Hi, the police and fire services want a heavy remote-controlled tracked robot with a six-axis arm and a gripping claw, so that nobody has to walk up to a suspect package or a leaking drum. We'd build about 30 a year. It's a premium product: they'll pay for a machine they can trust, though not for waste.

It has to lift 50 kg at any reach, and take a package off a car seat at least 1.2 m past its own front end. Streets aren't level, so allow for a 5 degree fall. The claw should grip things up to 120 mm across. The deck must bear 300 kg spread over it. I want a 4 kN drag in short pulls, 1.3 m/s on the flat, 110 mm of clearance under the belly, and 30 degree stairs, up and down. A job lasts two hours on one charge, and their chargers are 48 V. Stowed, it must fit in a van space 1,600 long, 900 wide and 1,700 mm high, with nothing taken off, and weigh under 750 kg for the tail lift. It works in rain and mud and gets hosed down afterwards. The operator sees only through its cameras, and drives it by radio, or over a fibre cable where radio is banned. It needs an emergency stop on the machine to IEC 60204-1, and stopping mustn't throw it on its nose.

We're a sheet-metal and machining shop with a small fitting crew. Thirty a year won't pay for dies or moulds, and our sheet and bar come in inch sizes.

The designer's answer:

**What the brief comes down to**

The hard case is 50 kg far ahead of a machine that must stay under 750 kg and fit a space 900 mm wide. The arm can pull the robot over its front wheels, so tipping decides the layout. Stairs, towing and the two-hour job then size the drives and the battery.

**Keeping the nose down**

1. *Stance.* Four sprung wheel pairs a side put 840 mm of track on the ground. Stair nosings lie about 325 mm apart on a 30 degree flight, so at least two always carry it. The tracks are 150 mm wide and 786 mm over their outsides.

2. *Weight aft.* The 62 kg battery lies low, centred 276 mm behind the hull's datum. At full stretch the load hangs 1.87 m from the turret's axis, 1.76 m ahead of the front wheels. I estimate that the robot tips there with 58 kg, still to be tested. A battery at the datum would cost 62 x 0.276 / 1.76 = 10 kg of that, and 50 kg would tip it. The stern plate is 12.7 mm steel for the same reason: in the deck's 3.42 mm it would lose another 8 kg.

3. *Front springs.* With the load out, nearly all the weight sits on the first wheel pair of each side, about (590 + 50) x 9.81 / 2 = 3.1 kN each. The 150 N/mm springs of the other stations would give only some 2.3 kN there at full bump. The first stations therefore have 450 N/mm.

4. *A limit on the moment.* Two strain transducers under the upper arm, joint encoders and a tilt sensor tell the controller the load's moment. It stops the arm short of tipping and cuts track speed as the moment grows.

**An arm that is strong at the root and light at the tip**

5. *Hydraulic turret, shoulder and elbow.* The load asks 50 x 9.81 x 1.65 = 809 Nm at the shoulder, and the arm's own weight adds roughly 500. A strain wave reducer for 1,900 Nm, scaled from a 110 mm, 140 Nm unit by the cube of its diameter, would be about 260 mm across. A cylinder can't swing a joint through 205 degrees without a linkage. A helical rotary actuator with a 132 mm case gives 1,900 Nm rated. The elbow carries 473 Nm of load against 1,000. Counterbalance valves in each actuator hold the arm.

6. *Electric wrist.* Hydraulics here would take hoses across the roll and bend axes. The torques are small enough for servos: 50 x 9.81 x 0.265 = 130 Nm at the bend, plus an estimated 4 for the claw's own weight, of 140 rated, and the same at the roll with the wrist bent square, of 200.

7. *Wrist motors behind the elbow.* The two weigh 5.9 kg. At the wrist they would sit about 0.86 m further out and eat a third of the tipping margin. They drive through two shafts, one inside the other, in the forearm tube. The price is more belts and mitre gears.

8. *Upper arm.* It is milled from 7075 plate, 72 mm thick, with pockets that leave a 16 mm web. At the first transducer about 1,070 Nm on a section modulus of 124 cm³ gives 9 MPa, or about 120 µm/m, which suits a 250 µm/m sensor.

9. *Forearm.* A 69.85 x 4.76 mm steel tube is welded to a spindle on two tapered roller bearings, back to back. About 470 Nm on the 45 mm seat, bored 20, gives 55 MPa.

10. *Claw.* Two fingers would be simpler, but three centre a round object. A self-locking Tr12 x 3 screw moves a crosshead on three rods, and links swing the jaws. They open to 208 mm at the tips and 144 mm at the hooks. At an estimated 490 N a jaw, 50 kg held by friction alone needs a coefficient of 0.33, so heavy loads are held by a handle or laid across the jaws.

**Carrying the turret**

11. *A loose turret plate.* The slewing ring needs a flat, milled seat. Welding the plate in would mean milling the whole hull afterwards. Instead a 19.05 mm plate is finished alone and bolted between the sides with twelve M8. Their holes are 11 mm, to take up the welding's errors, so a bare head would bear on a 1 mm rim. Washers make that 2 mm. Should the bolts' friction fail, a 6 mm dowel at each corner carries the 3.8 kN there alone, at 3,800 / 28.3 = 134 MPa; its unhardened steel shears off at about 240.

12. *A cast turret.* The shoulder stands 216 mm ahead of the turret's axis and 298 mm above its base. An A356 shell, nominally 13 mm thick, joins the two. A printed sand mould and cores avoid a pattern.

**Drive, power and stopping**

13. *Traction.* Each sprocket has nine teeth on a 60 mm pitch, an 86 mm working radius. Two drives of 150 Nm pull 3.5 kN continuously, and 7.0 kN at their 300 Nm peak. At 1,000 deg/s that is 1.5 m/s. A 30 degree flight asks 640 x 9.81 x 0.5 = 3.1 kN.

14. *Battery.* 48 V x 120 Ah = 5.8 kWh, an average of 2.9 kW over two hours.

15. *Stop.* Cutting everything at once would slam the brakes on. The stop relay cuts the valves immediately while the drives ramp down, then drops the contactor after 1.5 s: a category 1 stop.

**Hoses, cables and water**

- Every line to the turret and arm passes one of three M63 glands in the deck. Free loops above hold the slack.
- The claw's lead crosses the bend and tool axes by slip rings, so these two axes don't twist it.
- Deck, bow plate and stern plate close on sponge seals, and the belly has six non-return drains. The louvred side boxes drain freely, so the units inside are sealed.

**Making thirty a year**

- Hull, covers and track frames: mainly laser-cut steel, folded and welded where needed, then powder-coated. The hull's stock is inch: 1/4 in sides, 3/16 in belly, 10 gauge deck, 1 x 2 in rails. Sprockets are laser-cut from 450 HB wear plate.
- Turret plate: the ring's seat and the hub's pilot are milled in one set-up.
- Turret: sand-cast with stock on its seats, then milled.
- Arm, gear case, wrist and manifold: milled aluminium, with related bores cut together.
- Wheels, axles and housings: turned. Swing arms: milled steel.
- Roll gears: 16MnCr5, hobbed, case-hardened, bores ground.
- Forearm: welded with stock on its seats, then ground as one piece.
- Battery runners and skids: acetal.
- Bought: tracks, dampers, bearings, actuators, gear motors, reducers, belts, battery, power pack, valves, drives, sensors and cameras.

**Assembly and service**

1. Weld and coat the hull, then bolt in the turret plate. Ream the dowels' holes through side and plate together, and press the dowels in.
2. Build the track frames on the bench and bolt each on with four M12. Add drives, tracks and guards.
3. Fit the battery guides, slewing ring and reaction hub. Lower in the hydraulic tray.
4. Fit electronics and lay the hull's lines. Fit deck, side boxes, hood, battery and stern plate.
5. Fit turret, actuators, upper arm and elbow, then forearm, wrist, claw and camera.
6. With lids and hood off, lay the arm's lines, close the glands, bleed, zero the sensors and test.

The battery slides out aft once the eight stern screws, and the four that hold it from below, are out. The power pack then lifts out through the hatch under the hood. Three screws release the claw, which unplugs as it comes off.

The robot is lifted by four welded eyes, two on the hull's sides at the front and two on the stern plate, whose eight screws must then all be in. Any two eyes have to bear the finished weight, at most 750 kg, so each is sized for 750 x 9.81 / 2 = 3.7 kN. That holds for plumb slings, so they must hang from a lifting frame as long and wide as the eyes stand apart. From a single hook they would lean, pull harder and could press on the arm. The four screws on a stern eye's side grip about 16 kN by friction.

**Check against the brief**

- 50 kg at any reach: actuators sufficient with the load's centre up to 190 mm from the tool face; at the jaws' tips, 224 mm out, it and the claw ask 151 Nm of the bend's 140, so a full load must sit deeper; stability on the level to be tested, with only 8 kg in hand at full stretch.
- The same on a 5 degree fall: missed at full reach. By estimate it stands on 6 degrees out to 1.5 m from the turret, about 1.1 m past the front; a full load at the car seat's 1.2 m is to be tested on such a fall. A removable steel weight must go on the stern, sized from the weighed machine to hold 50 kg at full stretch on that fall, with a margin for the jolt of a stop; 750 - 640 = 110 kg are free for it, though at the full 750 a 30 degree flight asks 750 x 9.81 x 0.5 = 3.7 kN, above the drives' continuous 3.5. This weight isn't in the model that follows, and it holds up the release.
- Reach to a car seat: met, about 1.4 m past the front for the 1.2 asked: 1.87 - 0.38 = 1.49 level, less a little for reaching down.
- Grip 120 mm: the opening is met, 144 mm between the hooks; the hold at that width is to be tested.
- Deck load 300 kg: strength to be tested. Turret, hood, hose loops and the stowed arm leave no clear area for one bulky load, so it has to be spread in smaller pieces.
- 4 kN drag: the drives give 7.0 at peak; to be tested, since it needs a ground friction of 0.69. If the tracks slip, the stern weight must help: at 750 kg, 0.54 is enough.
- 1.3 m/s: met, 1.5.
- Clearance 110 mm: met at the drawn ride height, 127 under the battery's screw heads; the springs' sag under deck load and stern weight is still to be worked out, with 17 to spare.
- Stairs: to be tested. Nose down it stands on an estimated 31 degrees, so it must reverse down, and the operator has to turn it before the first step: a tilt limit would act only once the nose had dropped, and braking there could tip it. The stern weight must also leave it a margin nose down, and one nose up, which weight aft reduces; both are to be worked out and proved by test.
- Two hours: to be tested.
- 48 V: met.
- Van space: met, about 1,350 x 786 x 1,535 mm with the camera on.
- Under 750 kg: estimated 590, and 640 when the pieces are added up as drawn; to be weighed.
- Rain and hosing: to be tested.
- Radio, fibre and cameras: provided on the robot, but driving by fibre where radio is banned is missed until the operator's console and the fibre's drum are chosen, which also holds up the release. Fibre commands pass through the Ethernet-to-CAN gateway in the radio's case. On the radio's supply it would go dead whenever the transmitter is silenced, so it has a 24 V feed of its own, and the key's middle position cuts the radio alone.
- Emergency stop: category 1; stopping with the arm out to be tested. First the jolt of the valves shutting on a load being lowered must be worked out, and the arm's speed at full stretch limited to suit.
- Cost: not costed.

Weak spots of the model as it stands:

- The reaction hub's sliding keys leave about 0.25 degree of play, 8 mm at the claw. A hub that clamps the shaft must take it up, and isn't drawn yet.
- The wrist bend has little torque in hand, so no driving over rough ground with a full load and the wrist on its side. The controller must hold the tracks to a creep in that pose, at a speed to be found by test; so far it heeds only the load's moment.
- Long sheet edges need brushing by hand.

design.py (build123d, millimetres) builds the pieces and their assembly, and ends with product, the parts list, where each made piece names the folder of its shop programs. Its other words: bodies: what moves as one, the first standing still; joins: how the copies of a body hold; joints: a tree, each at 0 in the pose drawn; loops: pins that close a linkage; couples: gears, screws, belts and cables; springs: their two ends; cables: drawn only; order: each copy with the way it comes from, and how far; show: about six seconds of the product at work; carries: the load of its use; yearly: how many are made in a year; spec: the ratings, loads, sizes and flows of such a product; drives: what moves each axis; tools: tool points with their payload. Part 1 of 6:

FILE: design.py
"""Tracked EOD robot with a six-axis arm and a three-finger claw. x to the rear, y to its right, z up."""

from contextlib import contextmanager
from functools import cache
from math import acos, atan2, copysign, cos, degrees, dist, pi, radians, sin, sqrt, tan

from build123d import *


# ---- Hull
HULL_HALF, SIDE_T, PAN_T, DECK_T, COVER_T = 235, 6.35, 4.76, 3.42, 1.9
HULL_IN = HULL_HALF - SIDE_T
BELLY, DECK, BOW, STERN = 135, 612, -606.5, 516
DECK_UNDER = DECK - DECK_T
SLOPE = 1040  # z - x on the underside of the 45 degree nose
BROW = (DECK_UNDER - SLOPE, DECK_UNDER)
LIP = (BOW, BOW + SLOPE)
KEEL = [(BOW, 245), (BOW + 110, BELLY), (502, BELLY), (548, 339), (STERN, 434)]
BOW_SEAM, BOW_PLATE_LOW, PAN_TOP = 360, 252, 425
BOW_SCREWS = [(y, z) for y in (-190, 190) for z in (272, 342)]
TETHER_Z, EYE_Z, EYE_X = 328, 498, -567
NOSE_HALF, CHEEK_LOW, CHEEK_TOP, COWL_TOP = 187, 510, 556, 543
NOSE_SCREWS = [(-50, -165), (-50, 165)]  # along the slope from the brow, and across
NOSE_CLEAT_AT, NOSE_CLEAT_SCREWS = -160, (-50, 0, 50)
LEDGE, LEDGE_ENDS = 19.05, (-420, 505)
DECK_SCREWS = (-390, -180, 30, 240, 450)
RAIL_W, RAIL_H, RAIL_Y, RAIL_END = 25.4, 50.8, 200.7, 420
RAIL_SCREWS, NOSE_RAIL_SCREWS, NOSE_RAIL_L = (-350, 0, 340), (-45, -170), 212
HOSE_HOLES, GLAND_M, GLAND_BORE, FAIRLEAD_H = [(-392, -151), (-53, -138), (-53, 138)], 63, 56, 15  # a gland M63 x 1.5 in each
GLAND_PLUG = 59.6  # the insert as sold: its rubber is squeezed by a tenth
GLAND_WAYS = {  # diameter and place of each line in its gland's insert
    "Front": [(16, (x, y)) for x, y in ((10, 10), (-10, 10), (-10, -10), (10, -10))],
    "Left": [(16, (-12, 0)), (16, (12, 0)), (6, (-6, -18)), (6, (6, -18))],
    "Right": [(9, (8, 0)), (9, (-4, 7)), (9, (-4, -7)), (5, (9, 16)), (6, (-9, 16)), (6, (-18, 0)), (4, (-9, -16)), (5, (9, -16))]}
SEAL_T, SEAL_GAP, SERVICE_HOLE = 3, 2, (-150, 150, 280, 348)  # sponge seals as sold and as squeezed; the opening in the bow
STERN_SEAL_W, STERN_FOOT = 12, 1.5  # the strips across the stern plate, and how far its foot stands up the slope
DRAINS = [(x, y) for x, half in ((-470, 195), (20, 195), (480, 100)) for y in (-half, half)]
HATCH, HATCH_R = (30, 465, -170, 170), 20  # under the hood; the power pack lifts out through it
HOOD_TOP, HOOD_FRONT, HOOD_REAR, HOOD_HALF, PLINTH_HALF = 810, 217, 411, 112, 181
HOOD_SCREWS = [(-28, -60), (-28, 60), (504, -120), (504, 0), (504, 120)]
BOX_OUT, BOX_LOW, BOX_TOP, BOX_FRONT, BOX_REAR, BOX_KINK = 374, 480, 618, -367, 517, 540
BOX_FACET, BOX_TIP, BOX_TOP_REAR, LID_FALL = (-397, 304), (-437, 590), 492, 0.085
BOX_SCREWS, BOX_SCREW_Z = (-380, -86, 166, 418), 463
SKIRT_SCREWS, SKIRT_SCREW_Z, PANEL_SCREW_Z = (-72, 166, 404), 602, 493
SKIRT_EDGE, BOX_DRAINS = [(420, 530), (64, 530), (40, 542), (-88, 542)], (-340, 60, 490)
LID_SCREWS, LID_SCREW_Z = range(-330, 351, 85), 645
LOUVRES, LOUVRE_PITCH, LOUVRE_COUNT = (-260, 112), 25, 11
VENTS = [(x, z) for x in (175, 217, 259) for z in (556, 568)]
LAMP_Z, BEZEL_D, BEZEL_PCD, BEZEL_H = 554, 62, 54, 15
BUTTON_AT, AERIAL_Y, AERIAL_Z, AERIAL_X, COAX_Z = (345, 517), 262, 574, 528, 525

# ---- Inside the hull
BAYS, BAY_Z, BAY_HOLES = (-255, -45, 165, 375), 542, [(x, y) for x in (-82, 82) for y in (-39, 39)]
CABLE_HOLES = [(x, z) for x in (-150, 60, 270) for z in (500, 533)] + [(-365, 505), (60, 566), (270, 566)]
BATTERY, BATTERY_X, BATTERY_NOTCH = (440, 370, 215), 276, 70  # as far aft as it goes, against the arm's load
BATTERY_SCREWS = [(x, y) for x in (-180, 180) for y in (-150, 150)]
RUNNER_T, RUNNER_H, RUNNER_Y, RUNNER_SCREWS, STOP_SCREWS = 6, 25.4, (135, BATTERY[1] / 2 + 0.3, 205), (-170, 0, 170), (-60, 60)
DOUBLER, DOUBLER_T, CLEAT_L, CLEAT_SCREWS, CHARGE_AT = (-310, 320, 250), 9.53, 140, (-50, 50), (-178, 30)
STERN_T, STERN_R, TONGUE_AT, TONGUE_T, TONGUE_EYE = 12.7, 16, -86, 19.05, 28  # the stern plate takes the towing load and is the counterweight
HOIST_FRONT, HOIST_REAR, HOIST_T = (-520, 465), (130, 585), 9.53  # lifting eyes: x and z on the hull's sides, y and z on the stern plate
CROSS_RAILS, TRAY_Z, TRAY_HALF, TRAY_SCREWS = (-30, 470), 385, 205, (-170, 0, 170)
TRAY_TOP = TRAY_Z + PAN_T
PACK_X, PACK_SCREWS = 320, [(x, y) for x in (-100, 100) for y in (-152, 152)]
MANIFOLD_AT, MANIFOLD, VALVES = (70, -30), (68, 150, 85), (-45, 0, 45)
MANIFOLD_SCREWS = [(x, y) for x in (-26, 26) for y in (-66, 66)]
PORT_B, PORT_P, PORT_A, PORT_T = (MANIFOLD[2] - depth for depth in (18.3, 34.1, 50, 70))  # ports 4, 3, 2 and 1 of cavity C-10-4
G_QUARTER, GALLERY = 13.16, 6.35  # ISO 228 G1/4
SWITCHGEAR = {  # place, length, height, and studs
    "Main fuse": ((26, 130), 80, 28, [(0, -12), (0, 12), (13, 0)]), "Contactor": ((116, 130), 80, 60, [(0, -12), (0, 12)]),
    "Return bar": ((164, 130), 80, 20, [(0, -12), (0, 12)]), "Branch fuses": ((152, -10), 150, 28, [(0, y) for y in range(44, -45, -22)])}
SENSOR_HUB, TILT_SENSOR, STOP_RELAY = (66, -176), (174, -165), (-15, 95)
BOARD, BOARD_HOLES, BOARD_LIFT = (140, 84), [(x, y) for x in (-65, 65) for y in (-37, 37)], 8
BOARD_PLUGS = {"supply": (-50, 33), "bus": (-30, 33), "encoders": (-6, 33), "stop": (16, 33), "contactor": (33, 33), "lamps": (50, 33),
               "turret": (-36, -33), "shoulder": (0, -33), "elbow": (36, -33)}
BOARD_SOCKETS = dict(zip(BOARD_PLUGS, [(x, 28) for x in range(-55, 56, 22)] + [(x, -28) for x in (-36, 0, 36)]))
BAY_HALF, BOARD_COVER, BOARD_ROOF, BOARD_GASKET = 89, (51, 57), 5, (76, 48, 1.2)  # half width and height; half sizes and depth of the rebate

# ---- Running gear
FRAME_T, FRAME_GAP, FRAME_SPACER = 7.94, 44.45, 53
FRAME_HALF = FRAME_GAP / 2 + FRAME_T
TRACK_Y = HULL_HALF + FRAME_SPACER + FRAME_HALF
TRACK_W, TRACK_PITCH, TRACK_LINKS, CARCASS, TREAD, CORD_DEPTH, LUG_H = 150, 60, 44, 15, 10, 5, 18
WHEEL_D, ROLLER_D, WHEEL_IN, WHEEL_W, WHEEL_WEB = 124, 90, 32, 22, 8
WHEEL_Z = CARCASS + TREAD + WHEEL_D / 2
WHEELS = [(-340 + 280 * k, WHEEL_Z) for k in range(4)]
SPROCKET, SPROCKET_TEETH, SPROCKET_R, SPROCKET_T, SPROCKET_PCD = (-493, 287), 9, 81, 15.88, 70
GUIDE_WHEEL, TOP_ROLLER = (-455, 142), (281, 314)  # with the roller here, the cords' path is 2640, the track's own length
ARM_AXLE, ARM_EAR, ARM_WEB = (115, -55), (93, -7), 14
ARM_WAYS, DAMPER_LEANS = (-1, 1, 1, 1), (-18, 43.5, 43.5, 43.5)  # the first arm leads, the others trail
DAMPER_L, DAMPER_OUT, SPRING_SEAT, SPRING_L, SPRING_D = 120, 4, 28, 73, 40
DAMPERS = {"Front damper": (450, 78, 9, 43, 11), "Damper": (150, 80, 7, 40, 16)}  # N/mm, free length, wire, outside diameter, bump travel
STATION_DAMPERS = ("Front damper", "Damper", "Damper", "Damper")  # the first pair carries nearly all when the arm reaches out
DAMPER_PIN, DAMPER_BUSH, DAMPER_FORK = 10, 12, 25  # both eyes swing on a ground shoulder, in DU bushes
HUB_BORE = 17
HUBS = {  # two double-row ball bearings in each: number, outside diameter, width, DIN 472 groove, and half the span over both
    "Road wheel": ("3303", 47, 22.2, 49.5, 30), "Roller": ("3203", 40, 17.5, 42.5, 22)}
CIRCLIP_T, CIRCLIP_GROOVE = 1.75, 1.85
HUB_CAP_PCD, HUB_CAP_T = 38, 3
FRAME_BOLTS = [(x, 215) for x in (-280, -85, 15, 290)]
GUIDE_BOLTS, SLIDE_BOLTS, TENSION_X, SLIDE_L, JACK_L = [(-418, 188), (-388, 200)], (140, 185), 22, 215, 120
SLIDE_IN, SLIDE_OUT, SLIDE_SLOT = 30, 55, 13.5  # 7 of slack for fitting the track, and 18 of take-up for wear
GUARD_ENDS, GUARD_Z, SKID_X, SKID_L, SKID_Z, SKID_SCREWS = (-340, 200), 265, -72, 300, 351, (-125, 0, 125)
GUARD_SCREWS = [(-277, GUARD_Z), (17, GUARD_Z), (-239, 217), (52, 203)]
AXLE_PCD, AXLE_BEARINGS, AXLE_NOSE = 116, (-SIDE_T, 31), 62  # ball bearings 6208
SPROCKET_SEAT, RIM_WEB = TRACK_Y - HULL_HALF - SPROCKET_T / 2, 8

# ---- Arm
TURRET_X, TURRET_Z, TURRET_PLATE_Z, TURRET_PLATE_T = -232, 614, 570, 19.05
SLEW_D, SLEW_PCD, SLEW_INNER_PCD, SLEW_BOLTS = 348, 324, 246, 12
TURRET_PLATE_DRAINS = [(x, y) for x in (-118, 118) for y in (-185, 185)]
TURRET_PLATE_BOLTS = (-185, -165, -145, -125, 74, 90)  # M8 through each side plate, from the turret's axis, clear of the drives' bays
TURRET_PLATE_PINS, PLATE_PIN_DEPTH, PLATE_WASHER_T = (-109, 130), 10, 1.6  # the dowels lie flush, under the drives' flanges
SLEW_PILOTS, SLEW_RECESS, TURRET_SPIGOT, HUB_PILOT, HUB_PILOT_DEPTH = (283, 283.2), 2.5, 3, 80, 8  # on the inner ring and in the outer one
DRUM_H, TURRET_FLANGE, TURRET_WALL = 86, 12, 13
TURRET_LAND = 300  # from this diameter outward the flange's top is milled, as the seat of its washers
SHOULDER, RING_Y, RING_D = (-216, 298), (25, 90), 176
TURRET_ROWS = [  # z, front, rear, left, right, fullness, y of the foremost line
    (0, -143, 143, -143, 143, 2, 0), (28, -143, 143, -143, 143, 2, 0), (56, -146, 143, -143, 143, 2, 0), (88, -174, 143, -142, 143, 2, 8),
    (122, -211, 112, -116, 140, 2.1, 25), (160, -243, 36, -58, 128, 2.3, 44), (198, -262, -36, 2, 106, 2.7, 55),
    (234, -276, -88, 26, 89, 3.6, 57), (266, -288, -118, 28, 87, 4.5, 57), (298, -294, -134, 28, 87, 4.5, 57)]
TURN_PCD, TURN_L, TURN_SEAT, TURN_SEAT_D, TURN_PILOT = 152, 213, DRUM_H + 2, 176, 120.4  # the case has play, and is centred by its shaft in the hub
HUB_PCD, HUB_FLANGE, HUB_H, TURN_SHAFT, TURN_KEY = 132, 16, 106, 60, (18, 4.4)  # two keys DIN 6885
KEYWAY_PLAY = 0.1  # the hub's keyways are D10, the sliding fit of DIN 6885
LIFT_PCD, LIFT_OUT_PCD, LIFT_OUT, LIFT_L = 156, 120, 6, 246
BEND_PCD, BEND_OUT_PCD, BEND_OUT, BEND_L = 116, 86, 11, 228
ACTUATOR_D, ELBOW_ACTUATOR_D, ACTUATOR_FLANGE = 132, 92, 20
TURN_PORTS, LIFT_PORTS, BEND_PORTS = (-56, (48, 188)), (-68, (116, 182)), (-35, (110, 180))  # bearing, and heights
CAP_PCD, ELBOW_CAP_PCD, ENCODER_PCD, CAP_H, ELBOW_CAP_H, CAP_WALL, CAP_HOLE = 108, 76, 45, 22, 45, 3, 11
UPPER_L, UPPER_Y, UPPER_HUBS, UPPER_BAR = 690, (114, 186), (75, 60), (63, 44)
UPPER_POCKETS, UPPER_POCKET_DEPTH = [((172, 38), (326, 33)), ((422, 31), (540, 28))], 28
TRUNK_CLIPS, HOSE_CLIPS, CLIP_EYE = (300, 470), (325, 495), (27, 20)  # along the underside; the eye from its screw
GAUGES, GAUGE_SCREWS = (225, 395), [(-30, 0), (30, 0)]  # the two load sensors, between the bundles
ELBOW_RING_Y, ELBOW_RING_D, FOREARM_RISE, FOREARM_L = (30, 85), 136, 212, 675
CASE_ENDS, CASE_HALF, CASE_FOOT, CASE_LOW, CASE_TOP, CASE_WALL = (-48, 40), 66, 86, 120, 278, 12
CASE_SCREWS = [(x, y) for x in range(-38, 31, 17) for y in (-76, 76)]
PLATE_SCREWS, MOTOR_PLATE_T = [(s * y, z) for s in (-1, 1) for y, z in ((61, 136), (61, 186), (13, 268))], 12.7
PLATE_DOWELS, SLIDE_T, SLIDE_SCREWS = [(-61, 161), (61, 161)], 6.35, [(13, 222), (76, 194), (36, 270)]  # each wrist motor's slide
COVER_MID, COVER_SCREWS = 204, [(x, z) for x in (-31, -13) for z in (-40, 40)]
NOSE_FRONT, NOSE_PCD, NOSE_LOBE_SCREWS = -118, 92, [(-24, 146), (24, 146)]
MODULE, PINION_TEETH, WHEEL_TEETH, BACKLASH, MOTOR_BEARING = 2, 18, 40, 0.15, 67.5
SPLINE, NEEDLE = (6, 16, 20, 4), (15, 28, 13)  # ISO 14 6 x 16 x 20; needle bearing NA4902
GEAR_CENTRES = MODULE * (PINION_TEETH + WHEEL_TEETH) / 2
ROLL_MOTOR = (0, FOREARM_RISE - GEAR_CENTRES)
BELT_CENTRES = 58.4  # a 279 belt on 72 and 32 teeth
WRIST_MOTORS = [(s * BELT_CENTRES * sin(radians(MOTOR_BEARING)), FOREARM_RISE + BELT_CENTRES * cos(radians(MOTOR_BEARING))) for s in (-1, 1)]
ROLL_HEAD_PCD, WRIST_HEAD_PCD, SHAFT_PULLEY_R, MOTOR_PULLEY_R = 62, 48, 34, 14.9
TUBE_D, TUBE_WALL, TUBE_ENDS = 69.85, 4.76, (-518, -150)
STAND_X, STAND_H, STAND_PCD, CAMERA_PCD, CAMERA_D, CAMERA_SEAM, CAMERA_EYE = -4, 28, 60, 113, 104, 58, 145

# ---- Wrist, about the point where its three axes meet
HEAD_R, HEAD_HALF, HEAD_FLAT, HEAD_PCD = 55, 35, -43, 66
BLOCK_HALF, BLOCK_H, BLOCK_REAR, CHEEK_T = 46, 36, 133, 10
BLOCK_BOLTS = [(x, y) for x in (68, 104) for y in (-35, 35)]
FLANGE_SCREWS = [(y, z) for y in (-34, 34) for z in (-24, 24)]
WRIST_COVER_SCREWS = [(x, z) for x in (78, 112) for z in (-22, 22)]
LAY_BEND, LAY_ROLL, SHAFT_D, SHAFT_FLAT, MITRE_L = 111, 75, 7.938, 3.5, 24
WRIST_DOWELS, CHEEK_BEVEL, WRIST_RECESS = [(86, -37), (86, 37)], 3, (48, 104, -64)  # the recess in each side: its ends and its ledge
REDUCER_D, REDUCER_PCD, REDUCER_OUT, REDUCER_FACE, REDUCER_SEAT, BELT_ROOF, WRIST_LOW = 110, 102, 80, -33, -67, -72, -98
BELT_LEVELS, BELT_WIDTHS, PULLEY_R, REDUCER_PULLEY_R = (-85.2, -96), (9, 6), 13.9, 22.5  # bend and tool; 30 and 48 teeth, 3 mm pitch
IDLER_POST, IDLER_D, IDLER_THROW, IDLER_TURNS, IDLER_HEIGHTS = (58.5, 17.5), 19, 3, (170, 200), (13.5, 10)  # set so, they fill belts of 342 and 243
BELT_COVER_SCREWS = [(x, y) for x in (62, 122) for y in (-40, 40)]
TRUNNION_PCD, WRIST_CAMERA_X, COUPLER_AT, COUPLER_SCREWS = 52, 60, (106, -19), [(-12, 13), (12, 13)]
SLIP_D, SLIP_ENDS, SLIP_STUB = 12.5, (-7, 26), 20  # the slip ring on the tool's axis, and how far its rotor reaches forward
TOOL_FACE, TOOL_CASE_D, TOOL_CASE_PCD, TOOL_D, TOOL_PCD = 75, 60, 50, 80, 72

# ---- Claw, from the tool face; radius first, then height
CLAW_D, CLAW_L, CLAW_FLAT, CLAW_BORE, CLAW_WALL, BRACKET_FOOT, BRACKET_SCREWS = 72, 68, 33, 51, 13, 25, (32, 50)
CLAW_POCKET = (42, 18, 10, 5)  # between each two fingers: height, length, width and depth
SPIGOT_D, SPIGOT, LOCK_Z, CLAW_MOTOR_L = 62, (9, 23), 16.5, 43
LEAD_D, LEAD_PITCH, LEAD_NUT_D, GUIDE_D, GUIDE_PCD, GUIDE_END = 12, 3, 18, 8, 38, 110  # Tr12 x 3, and three rods round it
JAW_PIVOT, JAW_PIN, CROSS_PIN, JAW_TIP, JAW_W, LINK_T, JAW_OPEN = (56, 97), (22, 107), (22, 79), (12, 224), 22, 7.94, 40
JAW_HOLLOW, JAW_HOOK, RIB_DEPTH = (28, 118, 130, 160), 174, 2  # a round thing lies in the hollow, behind the hook
JAW_TAPER, JAW_END, JAW_FORK, JAW_SLOT, FINGERS = 140, 8, 123, LINK_T + 0.3, (0, 120, 240)

# ---- The stowed pose
UPPER_PITCH, FOREARM_PITCH, FOREARM_ROLL, WRIST_BEND, TOOL_ROLL = 10.3, 7, 15, 5, 15

# ======================================================================= Features

CUT, KEEP = Mode.SUBTRACT, Mode.INTERSECT
TOP, SIDE, END = Plane.XY, Plane.XZ, Plane.YZ
CENTRE = [(0, 0)]
PITCH = {3: 0.5, 4: 0.7, 5: 0.8, 6: 1, 8: 1.25, 10: 1.5, 12: 1.75}
TIGHT, PRESSED = 0.01, 0.03  # interference of a ball bearing, which also has a shoulder; and of a pin or bush
BONDED = 0.04  # play of a hub that is bonded with retaining compound
CLEAR = {3: 3.4, 4: 4.5, 5: 5.5, 6: 6.6, 8: 9, 10: 11, 12: 13}
LOOSE = {5: 6.6, 6: 7.5, 8: 10}  # in folded covers


def ring(pcd, count, first=0, at=(0, 0)):
    """Points on a bolt circle."""
    return [(at[0] + pcd / 2 * cos(a), at[1] + pcd / 2 * sin(a)) for a in (radians(first + 360 * k / count) for k in range(count))]


def moved(points, by):
    return [(x + by[0], y + by[1]) for x, y in points]


def outline(corners):
    """A sketch through corners (x, y) or (x, y, radius)."""
    if sum(a[0] * b[1] - a[1] * b[0] for a, b in zip(corners, corners[1:] + corners[:1])) < 0:
        corners = corners[::-1]
    with BuildSketch() as shape:
        Polygon(*[c[:2] for c in corners], align=None)
        for c in corners:
            if len(c) > 2 and c[2]:
                fillet(shape.vertices().sort_by_distance((*c[:2], 0))[0], c[2])
    return shape.sketch


def wrap(circles):
    """For a band laid anticlockwise round circles (x, y, radius): each circle with the angles at which it runs on and off.
    A circle of negative radius presses on the band's back."""
    off = [atan2(b[1] - a[1], b[0] - a[0]) - acos((a[2] - b[2]) / dist(a[:2], b[:2])) for a, b in zip(circles, circles[1:] + circles[:1])]
    return [(c, off[k - 1], off[k - 1] + (off[k] - off[k - 1]) % copysign(2 * pi, c[2])) for k, c in enumerate(circles)]


def lobes(circles, grow=0):
    """A sketch of circles joined by their outer tangents."""
    arcs = [[(x + (r + grow) * cos(t), y + (r + grow) * sin(t)) for t in (a, (a + b) / 2, b)] for (x, y, r), a, b in wrap(circles)]
    with BuildSketch() as shape:
        with BuildLine():
            for arc, following in zip(arcs, arcs[1:] + arcs[:1]):
                ThreePointArc(*arc)
                Line(arc[-1], following[0])
        make_face()
    return shape.sketch


def blended(sketches, radius, near):
    """Sketches run together, with a fillet at the corner nearest each point."""
    with BuildSketch() as shape:
        add(sketches)
        for point in near:
            fillet(shape.vertices().sort_by_distance((*point, 0))[0], radius)
    return shape.sketch


def discs(d, at=CENTRE):
    with BuildSketch() as shape:
        with Locations(*at):
            Circle(d / 2)
    return shape.sketch


def slots(length, width, at, angle=0):
    with BuildSketch() as shape:
        with Locations(*at):
            SlotOverall(length, width, rotation=angle)
    return shape.sketch


def hexagon(across_flats):
    return outline(ring(across_flats / cos(pi / 6), 6))


def prism(shape, lo, hi, on=TOP, mode=Mode.ADD):
    """Extrudes a sketch, or a list of corners, between two heights over a plane."""
    sketch = outline(shape) if isinstance(shape, list) else shape
    extrude(on.offset(lo) * sketch, amount=hi - lo, dir=on.z_dir, mode=mode)


def block(x0, x1, y0, y1, lo, hi, r=0, on=TOP, mode=Mode.ADD):
    prism([(x0, y0, r), (x1, y0, r), (x1, y1, r), (x0, y1, r)], lo, hi, on, mode)


def boss(d, lo, hi, at=CENTRE, on=TOP):
    prism(discs(d, at), lo, hi, on)


def bore(d, lo, hi, at=CENTRE, on=TOP):
    prism(discs(d, at), lo, hi, on, CUT)


def turned(profile, at=CENTRE, on=TOP, mode=Mode.ADD):
    """Revolves corners (diameter, height) or (diameter, height, chamfer) about the plane's normal."""
    sharp, points = [Vector(c[0] / 2, c[1]) for c in profile], []
    for k, (c, p) in enumerate(zip(profile, sharp)):
        beside = (sharp[k - 1], sharp[(k + 1) % len(sharp)])
        points += [p + (q - p).normalized() * c[2] for q in beside] if len(c) > 2 else [p]
    body = Solid.revolve((SIDE * outline([(p.X, p.Y) for p in points])).face(), 360, Axis.Z)
    add([body.moved(Location(on) * Pos(*p)) for p in at], mode=mode)


def drilled(d, face, depth, at=CENTRE, on=TOP):
    """A blind hole with a 118 degree point; a negative depth goes upward."""
    turned([(0, face), (d, face), (d, face - depth), (0, face - depth - copysign(0.3 * d, depth))], at, on, CUT)


def tapped(m, face, depth, at=CENTRE, on=TOP):
    """A blind thread, plain at its major diameter, with the tap drill running on two pitches."""
    core, end = round(m - PITCH[m] + 0.01, 1), face - depth - copysign(2 * PITCH[m], depth)
    turned([(0, face), (m, face), (m, face - depth), (core, face - depth), (core, end), (0, end - copysign(0.3 * core, depth))], at, on, CUT)


def reamed(d, face, depth, at=CENTRE, on=TOP):
    """A blind hole for a dowel, with the drill running on 2 past the reamer."""
    core, end = round(d - 0.25, 1), face - depth - copysign(2, depth)
    turned([(0, face), (d, face), (d, face - depth), (core, face - depth), (core, end), (0, end - copysign(0.3 * core, depth))], at, on, CUT)


def seat(d, face, floor, at=CENTRE, on=TOP, lead=0.5):
    """A bore from a face down or up to a shoulder, with a lead-in chamfer."""
    turned([(0, face), (d + 2 * lead, face), (d, face + copysign(lead, floor - face)), (d, floor), (0, floor)], at, on, CUT)


def folded(faces, t, r, toward, gap=0):
    """Sheet of thickness t on a surface of flat faces, bent at inner radius r. The metal lies "toward" from the first
    face; the first two corners of each further face are its bend line. gap opens the seams at closed corners."""
    corners = [[Vector(p) for p in face] for face in faces]
    flats = [Face(Wire.make_polygon(c)) for c in corners]
    normals, bends = [flats[0].normal_at() * copysign(1, flats[0].normal_at().dot(Vector(toward)))], []
    for k, (a, b, *_) in list(enumerate(corners))[1:]:
        middle, along = (a + b) / 2, (b - a).normalized()
        parent = next(j for j in range(k) if flats[j].distance_to(middle) < 1e-3)
        inward = lambda f: next(w for w in (f.normal_at().cross(along) * s for s in (1, -1)) if f.distance_to(middle + w * 0.5) < 1e-3)
        back, on = inward(flats[parent]), inward(flats[k])
        axis, angle = Axis((0, 0, 0), on.cross(back)), on.get_angle(-back)
        normals.append(normals[parent].rotate(axis, angle))
        radius = r + t if on.dot(normals[parent]) > 0 else r
        bends.append((parent, k, a, b, back, on, axis.direction, angle, radius, radius * tan(radians(angle) / 2)))
    if gap:
        flats[1:] = [Face(f.outer_wire().offset_2d(-gap, kind=Kind.INTERSECTION)) for f in flats[1:]]
    strip = lambda a, b, way, deep: Face(Wire.make_polygon([a - way * t, b - way * t, b + way * deep, a + way * deep]))
    for parent, k, a, b, back, on, _, _, _, setback in bends:
        past = (b - a).normalized() * 1.5 * t
        flats[parent] = flats[parent].cut(strip(a - past, b + past, back, setback)).faces()[0]
        flats[k] = flats[k].cut(strip(a - past, b + past, on, setback)).faces()[0]
    solids = [Solid.extrude(f, n * t) for f, n in zip(flats, normals)]
    for parent, k, a, b, back, on, axis, angle, radius, setback in bends:
        along = (b - a).normalized()
        reach = [[d.dot(along) for d in (Vector(v) - a - way * setback for v in flats[j].vertices()) if d.cross(along).length < 1e-3] for j, way in ((parent, back), (k, on))]
        p, q = (a + back * setback + along * s for s in (max(map(min, reach)), min(map(max, reach))))
        centre = p + normals[parent] * copysign(radius, on.dot(normals[parent]))
        solids.append(Solid.revolve(Face(Wire.make_polygon([p, q, q + normals[parent] * t, p + normals[parent] * t])), angle, Axis(centre, axis)))
    add(solids)


def strip_faces(line, half):
    """The faces of a strip of one width, bent along a line of (x, z)."""
    return [[(a[0], -half, a[1]), (a[0], half, a[1]), (b[0], half, b[1]), (b[0], -half, b[1])] for a, b in zip(line, line[1:])]


def gear_outline(teeth):
    """Involute teeth of 20 degrees with rounded roots; one tooth is centred on +x."""
    pitch, base = MODULE * teeth / 2, MODULE * teeth / 2 * cos(radians(20))
    root, tip = pitch - 1.25 * MODULE, pitch + MODULE
    involute = lambda r: tan(acos(min(base / r, 1))) - acos(min(base / r, 1))
    half = lambda r: (pi * MODULE / 2 - BACKLASH) / (2 * pitch) + involute(pitch) - involute(r)
    foot = root + 0.35 * MODULE
    flank = [(r, half(r)) for r in (foot + (tip - foot) * k / 4 for k in range(5))]
    heel = min(half(foot) + 0.3 * MODULE / root, 0.93 * pi / teeth)
    side = [(root, heel), (root + 0.1 * MODULE, half(foot) + 0.3 * (heel - half(foot))), *flank]
    tooth = [(r, -a) for r, a in side] + [(tip, 0)] + side[::-1] + [(root, pi / teeth)]
    points = [(r * cos(a + 2 * pi * k / teeth), r * sin(a + 2 * pi * k / teeth)) for k in range(teeth) for r, a in tooth]
    arcs = [Edge.make_three_point_arc(points[k], points[k + 1], points[(k + 2) % len(points)]) for k in range(0, len(points), 2)]
    return Sketch([Face(Wire(arcs))])


# ======================================================================= The list of pieces

S235, S355, C45, CRMO, SHAFTING = "mild steel S235", "structural steel S355", "steel C45", "alloy steel 42CrMo4", "hardened shaft steel"
GEAR_STEEL = "case-hardening steel 16MnCr5"
AL, AL_HARD, AL_SHEET, AL_CAST, INOX = "aluminium 6061-T6", "aluminium 7075-T6", "aluminium 5052-H32", "aluminium A356", "stainless steel 304"
BLACK, YELLOW, GREY, ZINC, BLUED, BRIGHT = "#2b2b2f paint", "#cfdc22 paint", "#3c3e42 paint", "zinc steel", "blackened steel", "aluminium"
PIECES, SHAPES = {}, {}


def piece(name, **entry):
    def enter(make):
        PIECES[name], SHAPES[name] = entry, cache(make)
        return SHAPES[name]
    return enter


def made(name, material, finish, **words):
    return piece(name, folder=name.lower().replace(" ", "_"), material=material, finish=finish, **words)


def bought(name, article, finish, grams, material="steel", **words):
    return piece(name, bought=article, finish=finish, grams=grams, material=material, **words)


def threads(m, face, depth, at=CENTRE, on=TOP, male=False, pitch=None):
    """The threads of a bought unit, given as for tapped()."""
    point = lambda p, z: tuple(on.from_local_coords((*p, z)))
    return [{"male": male, "d": m, "pitch": pitch or PITCH[m], "from": point(p, face), "to": point(p, face - depth)} for p in at]


# ======================================================================= Hull and covers

NOSE = Plane((BROW[0], 0, BROW[1]), x_dir=(1, 0, 1), z_dir=(-1, 0, 1))  # the underside of the slope, from the brow
BOW_FACE = Plane((BOW, 0, 0), x_dir=(0, -1, 0), z_dir=(-1, 0, 0))
PAN_FACE = BOW_FACE.offset(-SEAL_GAP)
EYE_FACE = Plane((EYE_X, 0, EYE_Z), x_dir=(0, -1, 0), z_dir=(-1, 0, 0))
BEZEL_SCREWS = ring(BEZEL_PCD, 3, 90)
CLINCH_HOLE, GASKET, COAX_HOLE = 6.4, 0.8, 10  # GASKET: a 1 mm ring as it is squeezed


def lamp_face(side):
    a, b = Vector(BOX_FRONT, side * BOX_OUT, LAMP_Z), Vector(BOX_FACET[0], side * BOX_FACET[1], LAMP_Z)
    out = (b - a).cross(Vector(0, 0, side))
    return Plane((a + b) / 2, x_dir=Vector(0, 0, 1).cross(out), z_dir=out)


def aerial_face(side):
    """The inside of the side box's leaning rear wall, at the aerial; its x runs up the wall."""
    up = Vector(BOX_TOP_REAR - BOX_REAR, 0, BOX_TOP - BOX_KINK)
    return Plane(Vector(BOX_REAR, side * AERIAL_Y, BOX_KINK) + up * ((AERIAL_Z - BOX_KINK) / up.Z), x_dir=up, z_dir=Vector(0, 1, 0).cross(up))


AERIAL_SCREWS = [(24, -10), (24, 10)]


def lid_z(y):
    return BOX_TOP + 1 + (BOX_OUT - y) * LID_FALL


def side_outline(inset):
    """The hull's side, with the edges that face a bolted cover set back so far."""
    corners = [Vector(p) for p in (LIP, *KEEL, (STERN, DECK_UNDER), BROW)]
    radii = (4 - inset, 12, 12, 0, STERN_R - inset, STERN_R + STERN_T + inset, 3 - inset, 4 - inset)
    ways, backs = [(b - a).normalized() for a, b in zip(corners, corners[1:] + corners[:1])], (inset, 0, 0, *[inset] * 5)
    shifts = [(ways[k] * backs[k - 1] - ways[k - 1] * backs[k]) / ways[k - 1].cross(ways[k]).Z for k in range(len(corners))]
    return [((p + s).X, (p + s).Y, r) for p, s, r in zip(corners, shifts, radii)]


PLATE_MIDDLE = SLEW_RECESS - TURRET_PLATE_T / 2
PLATE_BOLTS = [(TURRET_X + x, TURRET_PLATE_Z + PLATE_MIDDLE) for x in TURRET_PLATE_BOLTS]
PLATE_PINS = [(TURRET_X + x, TURRET_PLATE_Z + PLATE_MIDDLE) for x in TURRET_PLATE_PINS]


@made("Side plate", S355, BLACK)
def make_side_plate():
    with BuildPart() as part:
        prism(side_outline(SEAL_GAP), 0, SIDE_T)
        bore(CLEAR[10], 0, SIDE_T, PLATE_BOLTS)
        bore(6.03, 0, SIDE_T, PLATE_PINS)  # reamed only with the turret plate bolted in
        bore(90.4, 0, SIDE_T, [SPROCKET])
        bore(CLEAR[10], 0, SIDE_T, ring(AXLE_PCD, 6, 0, SPROCKET))
        bore(CLEAR[12], 0, SIDE_T, FRAME_BOLTS)
        bore(28, 0, SIDE_T, CABLE_HOLES)
        bore(5, 0, SIDE_T, [p for x in BAYS for p in moved(BAY_HOLES, (x, BAY_Z))])
        bore(6, 0, SIDE_T, [(x, BOX_SCREW_Z) for x in BOX_SCREWS])
    return part.part


RUNNER_WALL, STOP_X = sum(RUNNER_Y[1:]) / 2, BATTERY_X - (BATTERY[0] + RUNNER_H) / 2
GUIDE_SCREWS = [(BATTERY_X + x, s * RUNNER_WALL) for x in RUNNER_SCREWS for s in (-1, 1)] + [(STOP_X, y) for y in STOP_SCREWS]


@made("Belly pan", S235, BLACK)
def make_belly_pan():
    with BuildPart() as part:
        folded(strip_faces([(BOW + SEAL_GAP, PAN_TOP), (BOW + SEAL_GAP, KEEL[0][1] - SEAL_GAP), KEEL[1], (KEEL[2][0] - 1.3, BELLY)], HULL_IN), PAN_T, 7, (1, 0, 0))
        block(*SERVICE_HOLE, -PAN_T, 0, 10, PAN_FACE, CUT)
        bore(CLINCH_HOLE, -PAN_T, 0, BOW_SCREWS, PAN_FACE)
        bore(8, BELLY, BELLY + PAN_T, DRAINS)
        bore(CLEAR[8], BELLY, BELLY + PAN_T, moved(BATTERY_SCREWS, (BATTERY_X, 0)))
        bore(CLEAR[6], BELLY, BELLY + PAN_T, GUIDE_SCREWS)
    return part.part


@made("Battery runner", "acetal (POM)", "white plastic")
def make_battery_runner():  # the battery slides in on a pair of these
    (inner, wall, outer), l = RUNNER_Y, BATTERY[0] / 2 - 8
    with BuildPart() as part:
        block(-l, l, inner, outer, 0, RUNNER_T)
        prism([(-l, outer), (-l, wall + 8), (24 - l, wall), (l - 24, wall), (l, wall + 8), (l, outer)], RUNNER_T, RUNNER_H)
        bore(CLEAR[8], 0, RUNNER_T, [p for p in BATTERY_SCREWS if p[1] > 0])
        bore(6, 0, RUNNER_H, [(x, RUNNER_WALL) for x in RUNNER_SCREWS])
    return part.part


@made("Battery stop", "acetal (POM)", "white plastic")
def make_battery_stop():
    with BuildPart() as part:
        block(-RUNNER_H / 2, RUNNER_H / 2, -80, 80, 0, RUNNER_H)
        bore(6, 0, RUNNER_H, [(0, y) for y in STOP_SCREWS])
    return part.part


@made("Side doubler", S355, BLACK)
def make_side_doubler():  # stiffens the side where the track frame is bolted on
    with BuildPart() as part:
        block(*DOUBLER[:2], BELLY + PAN_T, DOUBLER[2], 0, DOUBLER_T, 8)
        bore(CLEAR[12], 0, DOUBLER_T, FRAME_BOLTS)
    return part.part


STERN_FACES = [Plane(((a[0] + b[0]) / 2, 0, (a[1] + b[1]) / 2), x_dir=(0, 1, 0), z_dir=(b[1] - a[1], 0, a[0] - b[0])) for a, b in (KEEL[2:4], (KEEL[4], (STERN, DECK_UNDER - LEDGE)))]
STERN_SCREWS = [(s * (HULL_IN - LEDGE / 2), u) for s in (-1, 1) for u in CLEAT_SCREWS]


@made("Stern plate", S235, BLACK)
def make_stern_plate():  # comes off, so that the battery and the traction motors slide out
    foot = Vector(KEEL[2]) + (Vector(KEEL[3]) - Vector(KEEL[2])).normalized() * STERN_FOOT
    with BuildPart() as part:
        folded(strip_faces([(foot.X, foot.Y), *KEEL[3:], (STERN, DECK)], HULL_HALF - 0.5), STERN_T, STERN_R, (1, 0, 0))
        for face in STERN_FACES:
            bore(LOOSE[8], 0, STERN_T, STERN_SCREWS, face)
        bore(22.4, 0, STERN_T, [CHARGE_AT], STERN_FACES[1])
    return part.part


@made("Tow tongue", S355, BLACK)
def make_tow_tongue():  # for a 2 t shackle
    with BuildPart() as part:
        prism([(0, -60), (12, -60, 6), (TONGUE_EYE + 26, -20, 14), (TONGUE_EYE + 26, 20, 14), (12, 60, 6), (0, 60)], 0, TONGUE_T)
        bore(22, 0, TONGUE_T, [(TONGUE_EYE, 0)])
    return part.part


@made("Lifting eye", S355, BLACK)
def make_lifting_eye():  # for a 1 t shackle; x runs out from the plate that it is welded to, and y up
    with BuildPart() as part:
        prism([(0, -40), (42, -12, 10), (42, 20, 12), (0, 20)], -HOIST_T / 2, HOIST_T / 2)
        bore(14, -HOIST_T / 2, HOIST_T / 2, [(24, 3)])
    return part.part


@made("Stern cleat", S235, BLACK)
def make_stern_cleat():
    with BuildPart() as part:
        block(-LEDGE / 2, LEDGE / 2, -CLEAT_L / 2, CLEAT_L / 2, -LEDGE, 0)
        bore(8, -LEDGE, 0, [(0, u) for u in CLEAT_SCREWS])
    return part.part


@made("Nose cleat", S235, BLACK)
def make_nose_cleat():  # the deck's slope is drawn down on to it, and so on to its seal
    with BuildPart() as part:
        block(-CLEAT_L / 2, CLEAT_L / 2, -LEDGE / 2, LEDGE / 2, -LEDGE, 0)
        bore(6, -LEDGE, 0, [(u, 0) for u in NOSE_CLEAT_SCREWS])
    return part.part


SLOPE_SCREWS = [(NOSE_CLEAT_AT + u, s * (HULL_IN - LEDGE / 2)) for u in NOSE_CLEAT_SCREWS for s in (-1, 1)]


@made("Turret plate", S355, BLACK)
def make_turret_plate():  # the recess centres the slewing ring, and the bore the reaction hub; z = 0 on their seat
    low, (x, y) = SLEW_RECESS - TURRET_PLATE_T, HOSE_HOLES[0]
    side = [(147, HULL_IN), (60, HULL_IN), (35, 170, 20), (-75, 170, 20), (-100, HULL_IN), (-212, HULL_IN), (-212, 120, 10), (-152, 70, 30)]
    with BuildPart() as part:
        prism(side + [(c[0], -c[1], *c[2:]) for c in side[::-1]], low, SLEW_RECESS)
        for s in (-1, 1):  # it is finished on its own, but for the dowels' holes, which are reamed once it is bolted into the welded hull
            tapped(8, s * HULL_IN, s * 21, [(u, PLATE_MIDDLE) for u in TURRET_PLATE_BOLTS], SIDE)
            reamed(6 - PRESSED, s * HULL_IN, s * PLATE_PIN_DEPTH, [(u, PLATE_MIDDLE) for u in TURRET_PLATE_PINS], SIDE)
        bore(SLEW_PILOTS[0] + 0.05, 0, SLEW_RECESS)
        bore(10, low, 0, ring(SLEW_INNER_PCD, SLEW_BOLTS))
        bore(12, low, 0, ring(HUB_PCD, 8))
        bore(HUB_PILOT + 0.03, -HUB_PILOT_DEPTH, 0)
        bore(TURN_SHAFT, low, 0)
        bore(CLEAR[6], low, SLEW_RECESS, TURRET_PLATE_DRAINS)
        bore(50, low, SLEW_RECESS, [(x - TURRET_X, y)])
    return part.part


@made("Deck ledge", S235, BLACK)
def make_deck_ledge():
    with BuildPart() as part:
        block(*LEDGE_ENDS, -LEDGE / 2, LEDGE / 2, -LEDGE, 0)
        bore(6, -LEDGE, 0, [(x, 0) for x in DECK_SCREWS])
    return part.part


@made("Cross rail", S235, BLACK)
def make_cross_rail():
    with BuildPart() as part:
        block(-LEDGE / 2, LEDGE / 2, -HULL_IN, HULL_IN, -LEDGE, 0)
        bore(6, -LEDGE, 0, [(0, y) for y in TRAY_SCREWS])
    return part.part


@made("Deck", S235, BLACK)
def make_deck():
    sides = (-1, 1)
    with BuildPart() as part:
        folded(strip_faces([(STERN - SEAL_GAP, DECK_UNDER), BROW, LIP, (BOW, BOW_SEAM + 1)], HULL_HALF), DECK_T, 4, (0, 0, 1))
        bore(SLEW_D + 6, DECK_UNDER, DECK, [(TURRET_X, 0)])
        block(*HATCH, DECK_UNDER, DECK, HATCH_R, mode=CUT)
        bore(GLAND_M + 0.5, DECK_UNDER, DECK, HOSE_HOLES)
        bore(LOOSE[6], DECK_UNDER, DECK, [(x, s * (HULL_IN - LEDGE / 2)) for x in DECK_SCREWS for s in sides])
        bore(CLEAR[6], DECK_UNDER, DECK, [(x, s * RAIL_Y) for x in RAIL_SCREWS for s in sides])
        bore(CLINCH_HOLE, DECK_UNDER, DECK, HOOD_SCREWS)
        block(-231, -72, -NOSE_HALF, NOSE_HALF, 0, DECK_T, 3, NOSE, CUT)
        bore(CLEAR[6], 0, DECK_T, [(u, s * RAIL_Y) for u in NOSE_RAIL_SCREWS for s in sides], NOSE)
        bore(LOOSE[5], 0, DECK_T, NOSE_SCREWS, NOSE)
        bore(LOOSE[6], 0, DECK_T, SLOPE_SCREWS, NOSE)
    return part.part


@made("Bow plate", S235, BLACK)
def make_bow_plate():
    with BuildPart() as part:
        block(-HULL_HALF, HULL_HALF, BOW_PLATE_LOW, BOW_SEAM, 0, DECK_T, 3)
        bore(CLEAR[5], 0, DECK_T, BOW_SCREWS)
        bore(20.4, 0, DECK_T, [(0, TETHER_Z)])
    return part.part


@made("Nose panel", S235, BLACK)
def make_nose_panel():
    crest = (CHEEK_TOP - SLOPE, CHEEK_TOP)
    cheek = Plane((EYE_X, 0, CHEEK_LOW), x_dir=(crest[0] - EYE_X, 0, CHEEK_TOP - CHEEK_LOW), z_dir=(CHEEK_LOW - CHEEK_TOP, 0, crest[0] - EYE_X))
    with BuildPart() as part:
        folded(strip_faces([(-595, 442), (EYE_X, 442), (EYE_X, CHEEK_LOW), crest, (crest[0] + 30, crest[1] + 30)], NOSE_HALF - 0.5 - COVER_T), COVER_T, 2, (0, 0, -1))
        block(-38, 38, -36, 14, -6, 1, 0, EYE_FACE, CUT)  # room for the camera
        block(0, 46, -38, 38, -6, 1, 0, cheek, CUT)
        bore(CLINCH_HOLE, -COVER_T, 0, NOSE_SCREWS, NOSE)
    return part.part


@made("Nose end", S235, BLACK)
def make_nose_end():  # closes an end of the nose's recess
    foot, low, crest = -592, 442 - COVER_T, CHEEK_TOP - SLOPE
    with BuildPart() as part:
        prism([(foot, low), (EYE_X + 7, low), (crest + 4, CHEEK_TOP - 4), (crest, CHEEK_TOP), (EYE_X, CHEEK_LOW), (EYE_X, EYE_X + SLOPE + 4), (foot, foot + SLOPE + 4)], -COVER_T / 2, COVER_T / 2)
    return part.part


@made("Camera cowl", S235, BLACK)
def make_camera_cowl():
    x, rear, low, wide, narrow = EYE_X, -508, CHEEK_LOW + 0.5, 73, 53
    top = [(x, -narrow, COWL_TOP), (x, narrow, COWL_TOP), (rear, narrow, COWL_TOP), (rear, -narrow, COWL_TOP)]
    front = [*top[:2], (x, wide, low), (x, wide, 450), (x, -wide, 450), (x, -wide, low)]
    cheeks = [[(x, s * narrow, COWL_TOP), (rear - 6, s * narrow, COWL_TOP), (rear - 6, s * (narrow + 2), COWL_TOP - (COWL_TOP - low) * 2 / (wide - narrow)), (x, s * wide, low)] for s in (-1, 1)]
    with BuildPart() as part:
        folded([top, front, *cheeks], COVER_T, 2, (0, 0, 1), 0.2)
        bore(42, 0, COVER_T, on=EYE_FACE)
        bore(CLEAR[3], 0, COVER_T, BEZEL_SCREWS, EYE_FACE)
    return part.part


@made("Deck rail", AL, BLACK)
def make_deck_rail():  # a solid bar
    toe = BROW[0] - (DECK_T + RAIL_W) * sqrt(2) + DECK_T
    with BuildPart() as part:
        prism([(toe, DECK), (RAIL_END, DECK), (RAIL_END - RAIL_H * tan(radians(30)), DECK + RAIL_H), (toe + RAIL_H, DECK + RAIL_H)], -RAIL_W / 2, RAIL_W / 2, SIDE)
        tapped(6, DECK, -15, [(x, 0) for x in RAIL_SCREWS])
        bore(5, -RAIL_W / 2, RAIL_W / 2, [(x, LID_SCREW_Z) for x in LID_SCREWS], SIDE)
    return part.part


@made("Nose rail", AL, BLACK)
def make_nose_rail():  # a solid bar
    with BuildPart() as part:
        prism([(-NOSE_RAIL_L, 0), (-1, 0), (-1 - RAIL_W, RAIL_W), (-NOSE_RAIL_L, RAIL_W)], -RAIL_W / 2, RAIL_W / 2, SIDE)
        tapped(6, 0, -15, [(u, 0) for u in NOSE_RAIL_SCREWS])
    return part.part


# The hood's faces, by height; the plinth's shelf rises toward the rear.
hood_front = lambda z: HOOD_FRONT - (HOOD_TOP - z) * 7 / 6
hood_rear = lambda z: HOOD_REAR + (HOOD_TOP - z) * 0.4
hood_half = lambda z: HOOD_HALF + (HOOD_TOP - z) * 0.28
SHELF_FRONT, SHELF_REAR = 654, 688


def hood_edge(x_at, shelf, side):
    """Where the front or the rear meets one side: top, foot of the slope, shelf's edge, deck."""
    return [(x_at(z), side * y, z) for y, z in ((HOOD_HALF, HOOD_TOP), (hood_half(shelf), shelf), (PLINTH_HALF, shelf), (PLINTH_HALF, DECK))]


@made("Hood", S235, BLACK)
def make_hood():
    ends = [(hood_front, SHELF_FRONT, -25, 80), (hood_rear, SHELF_REAR, 25, 150)]
    faces = [[(x, y, HOOD_TOP) for x, y in ((HOOD_FRONT, -HOOD_HALF), (HOOD_FRONT, HOOD_HALF), (HOOD_REAR, HOOD_HALF), (HOOD_REAR, -HOOD_HALF))]]
    for x_at, shelf, foot, half in ends:
        left, right = (hood_edge(x_at, shelf, s) for s in (-1, 1))
        faces += [[left[0], *right, *left[:0:-1]], strip_faces([(x_at(DECK), DECK), (x_at(DECK) + foot, DECK)], half)[0]]
    with BuildPart() as part:
        folded(faces, COVER_T, 2.5, (0, 0, 1))
        bore(LOOSE[5], DECK, DECK + COVER_T, HOOD_SCREWS)
    return part.part


@made("Right hood side", S235, BLACK)
def make_right_hood_side():
    front, rear = ([(x + gap, y, max(z, DECK + 0.3)) for x, y, z in hood_edge(x_at, shelf, 1)] for x_at, shelf, gap in ((hood_front, SHELF_FRONT, 0.3), (hood_rear, SHELF_REAR, -0.3)))
    front[0], rear[0] = ((x + dx, hood_half(z - 0.3), z - 0.3) for (x, y, z), dx in ((front[0], 0), (rear[0], 0)))
    with BuildPart() as part:
        folded([[front[k], rear[k], rear[k + 1], front[k + 1]] for k in range(3)], COVER_T, 2.5, (0, 1, 0))
    return part.part


@made("Left hood side", S235, BLACK)
def make_left_hood_side():
    with BuildPart() as part:
        add(mirror(make_right_hood_side(), SIDE, mode=Mode.PRIVATE))
    return part.part

@made("Right side box", S235, BLACK)
def make_right_side_box():
    y, inner, facet_top = BOX_OUT, HULL_HALF, lid_z(BOX_FACET[1]) - 1
    rear_top = lid_z(inner) - 1
    rear_x = BOX_REAR + (BOX_TOP_REAR - BOX_REAR) * (rear_top - BOX_KINK) / (BOX_TOP - BOX_KINK)
    floor = [(BOX_TIP[0] + 13, inner, BOX_LOW), (BOX_REAR, inner, BOX_LOW), (BOX_REAR, y, BOX_LOW), (BOX_FRONT, y, BOX_LOW), (*BOX_FACET, BOX_LOW)]
    faces = [
        floor,
        [floor[3], floor[2], (BOX_REAR, y, BOX_KINK), (BOX_TOP_REAR, y, BOX_TOP), (BOX_FRONT, y, BOX_TOP)],
        [floor[1], floor[2], (BOX_REAR, y, BOX_KINK), (BOX_REAR, inner, BOX_KINK)],
        [(BOX_REAR, inner, BOX_KINK), (BOX_REAR, y, BOX_KINK), (BOX_TOP_REAR, y, BOX_TOP), (rear_x, inner, rear_top)],
        [floor[3], floor[4], (*BOX_FACET, facet_top), (BOX_FRONT, y, BOX_TOP)],
        [(*BOX_FACET, BOX_LOW + 4), (*BOX_FACET, facet_top), (BOX_TIP[0], inner, BOX_TIP[1]), (BOX_TIP[0], inner, BOX_LOW + 4)],
        [(-405, inner, BOX_LOW), (480, inner, BOX_LOW), (480, inner, BOX_LOW - 28), (-405, inner, BOX_LOW - 28)],
    ]
    wall, lamp, aerial = (-y - COVER_T, -y), lamp_face(1), aerial_face(1)
    with BuildPart() as part:
        folded(faces, COVER_T, 2, (0, 0, -1), 0.2)
        bore(LOOSE[6], -inner - COVER_T, -inner, [(x, BOX_SCREW_Z) for x in BOX_SCREWS], SIDE)
        bore(CLINCH_HOLE, *wall, [(x, z) for x in SKIRT_SCREWS for z in (SKIRT_SCREW_Z, PANEL_SCREW_Z)], SIDE)
        bore(8, BOX_LOW - COVER_T, BOX_LOW, [(x, y - 14) for x in BOX_DRAINS])  # drains
        prism(slots(36, 6, VENTS), *wall, SIDE, CUT)
        prism(slots(178, 2.5, [(-183, 529)]), *wall, SIDE, CUT)
        bore(42, 0, COVER_T, on=lamp)
        bore(CLEAR[3], 0, COVER_T, BEZEL_SCREWS, lamp)
        bore(22.4, BOX_REAR, BOX_REAR + COVER_T, [BUTTON_AT], END)
        bore(CLINCH_HOLE, 0, COVER_T, AERIAL_SCREWS, aerial)
        bore(COAX_HOLE, BOX_REAR, BOX_REAR + COVER_T, [(AERIAL_Y, COAX_Z)], END)
    return part.part


@made("Left side box", S235, BLACK)
def make_left_side_box():
    with BuildPart() as part:
        add(mirror(make_right_side_box(), SIDE, mode=Mode.PRIVATE))
    return part.part


@made("Right lid", S235, BLACK)
def make_right_lid():
    y, inner, x = BOX_OUT + COVER_T, RAIL_Y + RAIL_W / 2, BOX_FACET[0] - 1
    on_top = lambda x, y: (x, y, lid_z(y))
    faces = [
        [on_top(*p) for p in ((x, inner), (BOX_TOP_REAR - 4, inner), (BOX_TOP_REAR + 1, y), (BOX_FRONT - 1, y), (x, BOX_FACET[1]))],
        [on_top(SKIRT_EDGE[-1][0], y), on_top(SKIRT_EDGE[0][0], y), *[(a, y, z) for a, z in SKIRT_EDGE]],
        [on_top(-385, inner), on_top(385, inner), (385, inner, 654), (-385, inner, 654)],
        [on_top(x, BOX_FACET[1] - 4), on_top(x, HULL_HALF + 1), (BOX_TIP[0] - 1, HULL_HALF + 1, BOX_TIP[1] + 2)],
    ]
    top = Plane(on_top(0, 297), x_dir=(1, 0, 0), z_dir=(0, LID_FALL, 1))
    with BuildPart() as part:
        folded(faces, COVER_T, 2, (0, 0, 1))
        prism(slots(100, 6, [(first + LOUVRE_PITCH * k, 0) for first in LOUVRES for k in range(LOUVRE_COUNT)], 90), 0, COVER_T, top, CUT)
        bore(LOOSE[5], -y - COVER_T, -y, [(a, SKIRT_SCREW_Z) for a in SKIRT_SCREWS], SIDE)
        prism(slots(36, 6, VENTS), -y - COVER_T, -y, SIDE, CUT)
        bore(LOOSE[5], -inner - COVER_T, -inner, [(a, LID_SCREW_Z) for a in LID_SCREWS], SIDE)
    return part.part


@made("Left lid", S235, BLACK)
def make_left_lid():
    with BuildPart() as part:
        add(mirror(make_right_lid(), SIDE, mode=Mode.PRIVATE))
    return part.part


@made("Side panel", S235, BLACK)
def make_side_panel():  # takes the knocks below the lid's skirt
    (rear, _), *_, (front, _) = SKIRT_EDGE
    with BuildPart() as part:
        prism([(front, BOX_LOW + 1, 2), (rear, BOX_LOW + 1, 2), *[(x, z - 2.5, 2) for x, z in SKIRT_EDGE]], -COVER_T / 2, COVER_T / 2)
        bore(LOOSE[5], -COVER_T / 2, COVER_T / 2, [(x, PANEL_SCREW_Z) for x in SKIRT_SCREWS])
    return part.part


AERIAL_FOOT = aerial_face(0).offset(COVER_T)


@made("Aerial bracket", S235, BLACK)
def make_aerial_bracket():
    heel, top = AERIAL_FOOT.origin, AERIAL_FOOT.from_local_coords((33, 0))
    with BuildPart() as part:
        folded(strip_faces([(AERIAL_X + 14, heel.Z), (heel.X, heel.Z), (top.X, top.Z)], 18), COVER_T, 2, (0, 0, 1))
        bore(CLEAR[5], 0, COVER_T, AERIAL_SCREWS, AERIAL_FOOT)
        bore(CLEAR[12], heel.Z, heel.Z + COVER_T, [(AERIAL_X, 0)])
    return part.part


@made("Bezel", AL, BRIGHT)
def make_bezel():
    with BuildPart() as part:
        turned([(46.2, 0, 0.3), (BEZEL_D, 0, 0.5), (BEZEL_D, BEZEL_H, 2), (46, BEZEL_H), (40, 7), (40, GASKET + 3), (46.2, GASKET + 3)])
        tapped(3, 0, -7, BEZEL_SCREWS)
    return part.part


def switchgear_screws(name):
    at, length, *_ = SWITCHGEAR[name]
    return moved([(0, 8 - length / 2), (0, length / 2 - 8)], at)


HUB_SCREWS, TILT_SCREWS, RELAY_SCREWS = [(-72, 0), (72, 0)], [(0, -24), (0, 24)], [(0, -53), (0, 53)]
SENSOR_SCREWS = moved(HUB_SCREWS, SENSOR_HUB) + moved(TILT_SCREWS, TILT_SENSOR) + moved(RELAY_SCREWS, STOP_RELAY)
TRAY_NUTS = [p for name in SWITCHGEAR for p in switchgear_screws(name)] + SENSOR_SCREWS


@made("Equipment tray", AL_SHEET, BRIGHT)
def make_equipment_tray():
    with BuildPart() as part:
        block(CROSS_RAILS[0] - 14, CROSS_RAILS[1] + 14, -TRAY_HALF, TRAY_HALF, 0, PAN_T, 10)
        bore(CLEAR[6], 0, PAN_T, [(x, y) for x in CROSS_RAILS for y in TRAY_SCREWS])
        bore(CLEAR[8], 0, PAN_T, moved(PACK_SCREWS, (PACK_X, 0)))
        bore(CLEAR[6], 0, PAN_T, moved(MANIFOLD_SCREWS, MANIFOLD_AT))
        bore(CLINCH_HOLE, 0, PAN_T, TRAY_NUTS)
    return part.part


MANIFOLD_FRONT = Plane((-MANIFOLD[0] / 2, 0, 0), x_dir=(0, -1, 0), z_dir=(-1, 0, 0))
MANIFOLD_ENDS = [Plane((0, s * MANIFOLD[1] / 2, 0), x_dir=(-s, 0, 0), z_dir=(0, s, 0)) for s in (-1, 1)]
WORK_PORTS, SUPPLY_PORTS = [(y, z) for y in VALVES for z in (PORT_A, PORT_B)], [(0, PORT_P), (0, PORT_T)]
# Four-way cavity C-10-4, 7/8-14 UNF, by diameter and depth: the head's O-ring, the thread, its run-out, and three lands.
# Each port opens above the next step, so that no O-ring passes a drilling in its own diameter.
CAVITY, VALVE_PITCH = [(24, 2.5), (22.23, 12.7), (20.5, 22.3), (19.05, 38.1), (17.48, 54), (15.88, 75)], 1.814
LAND_LEAD = 0.55  # each land begins with a 30 degree cone this wide, so that the valve's O-rings go in whole
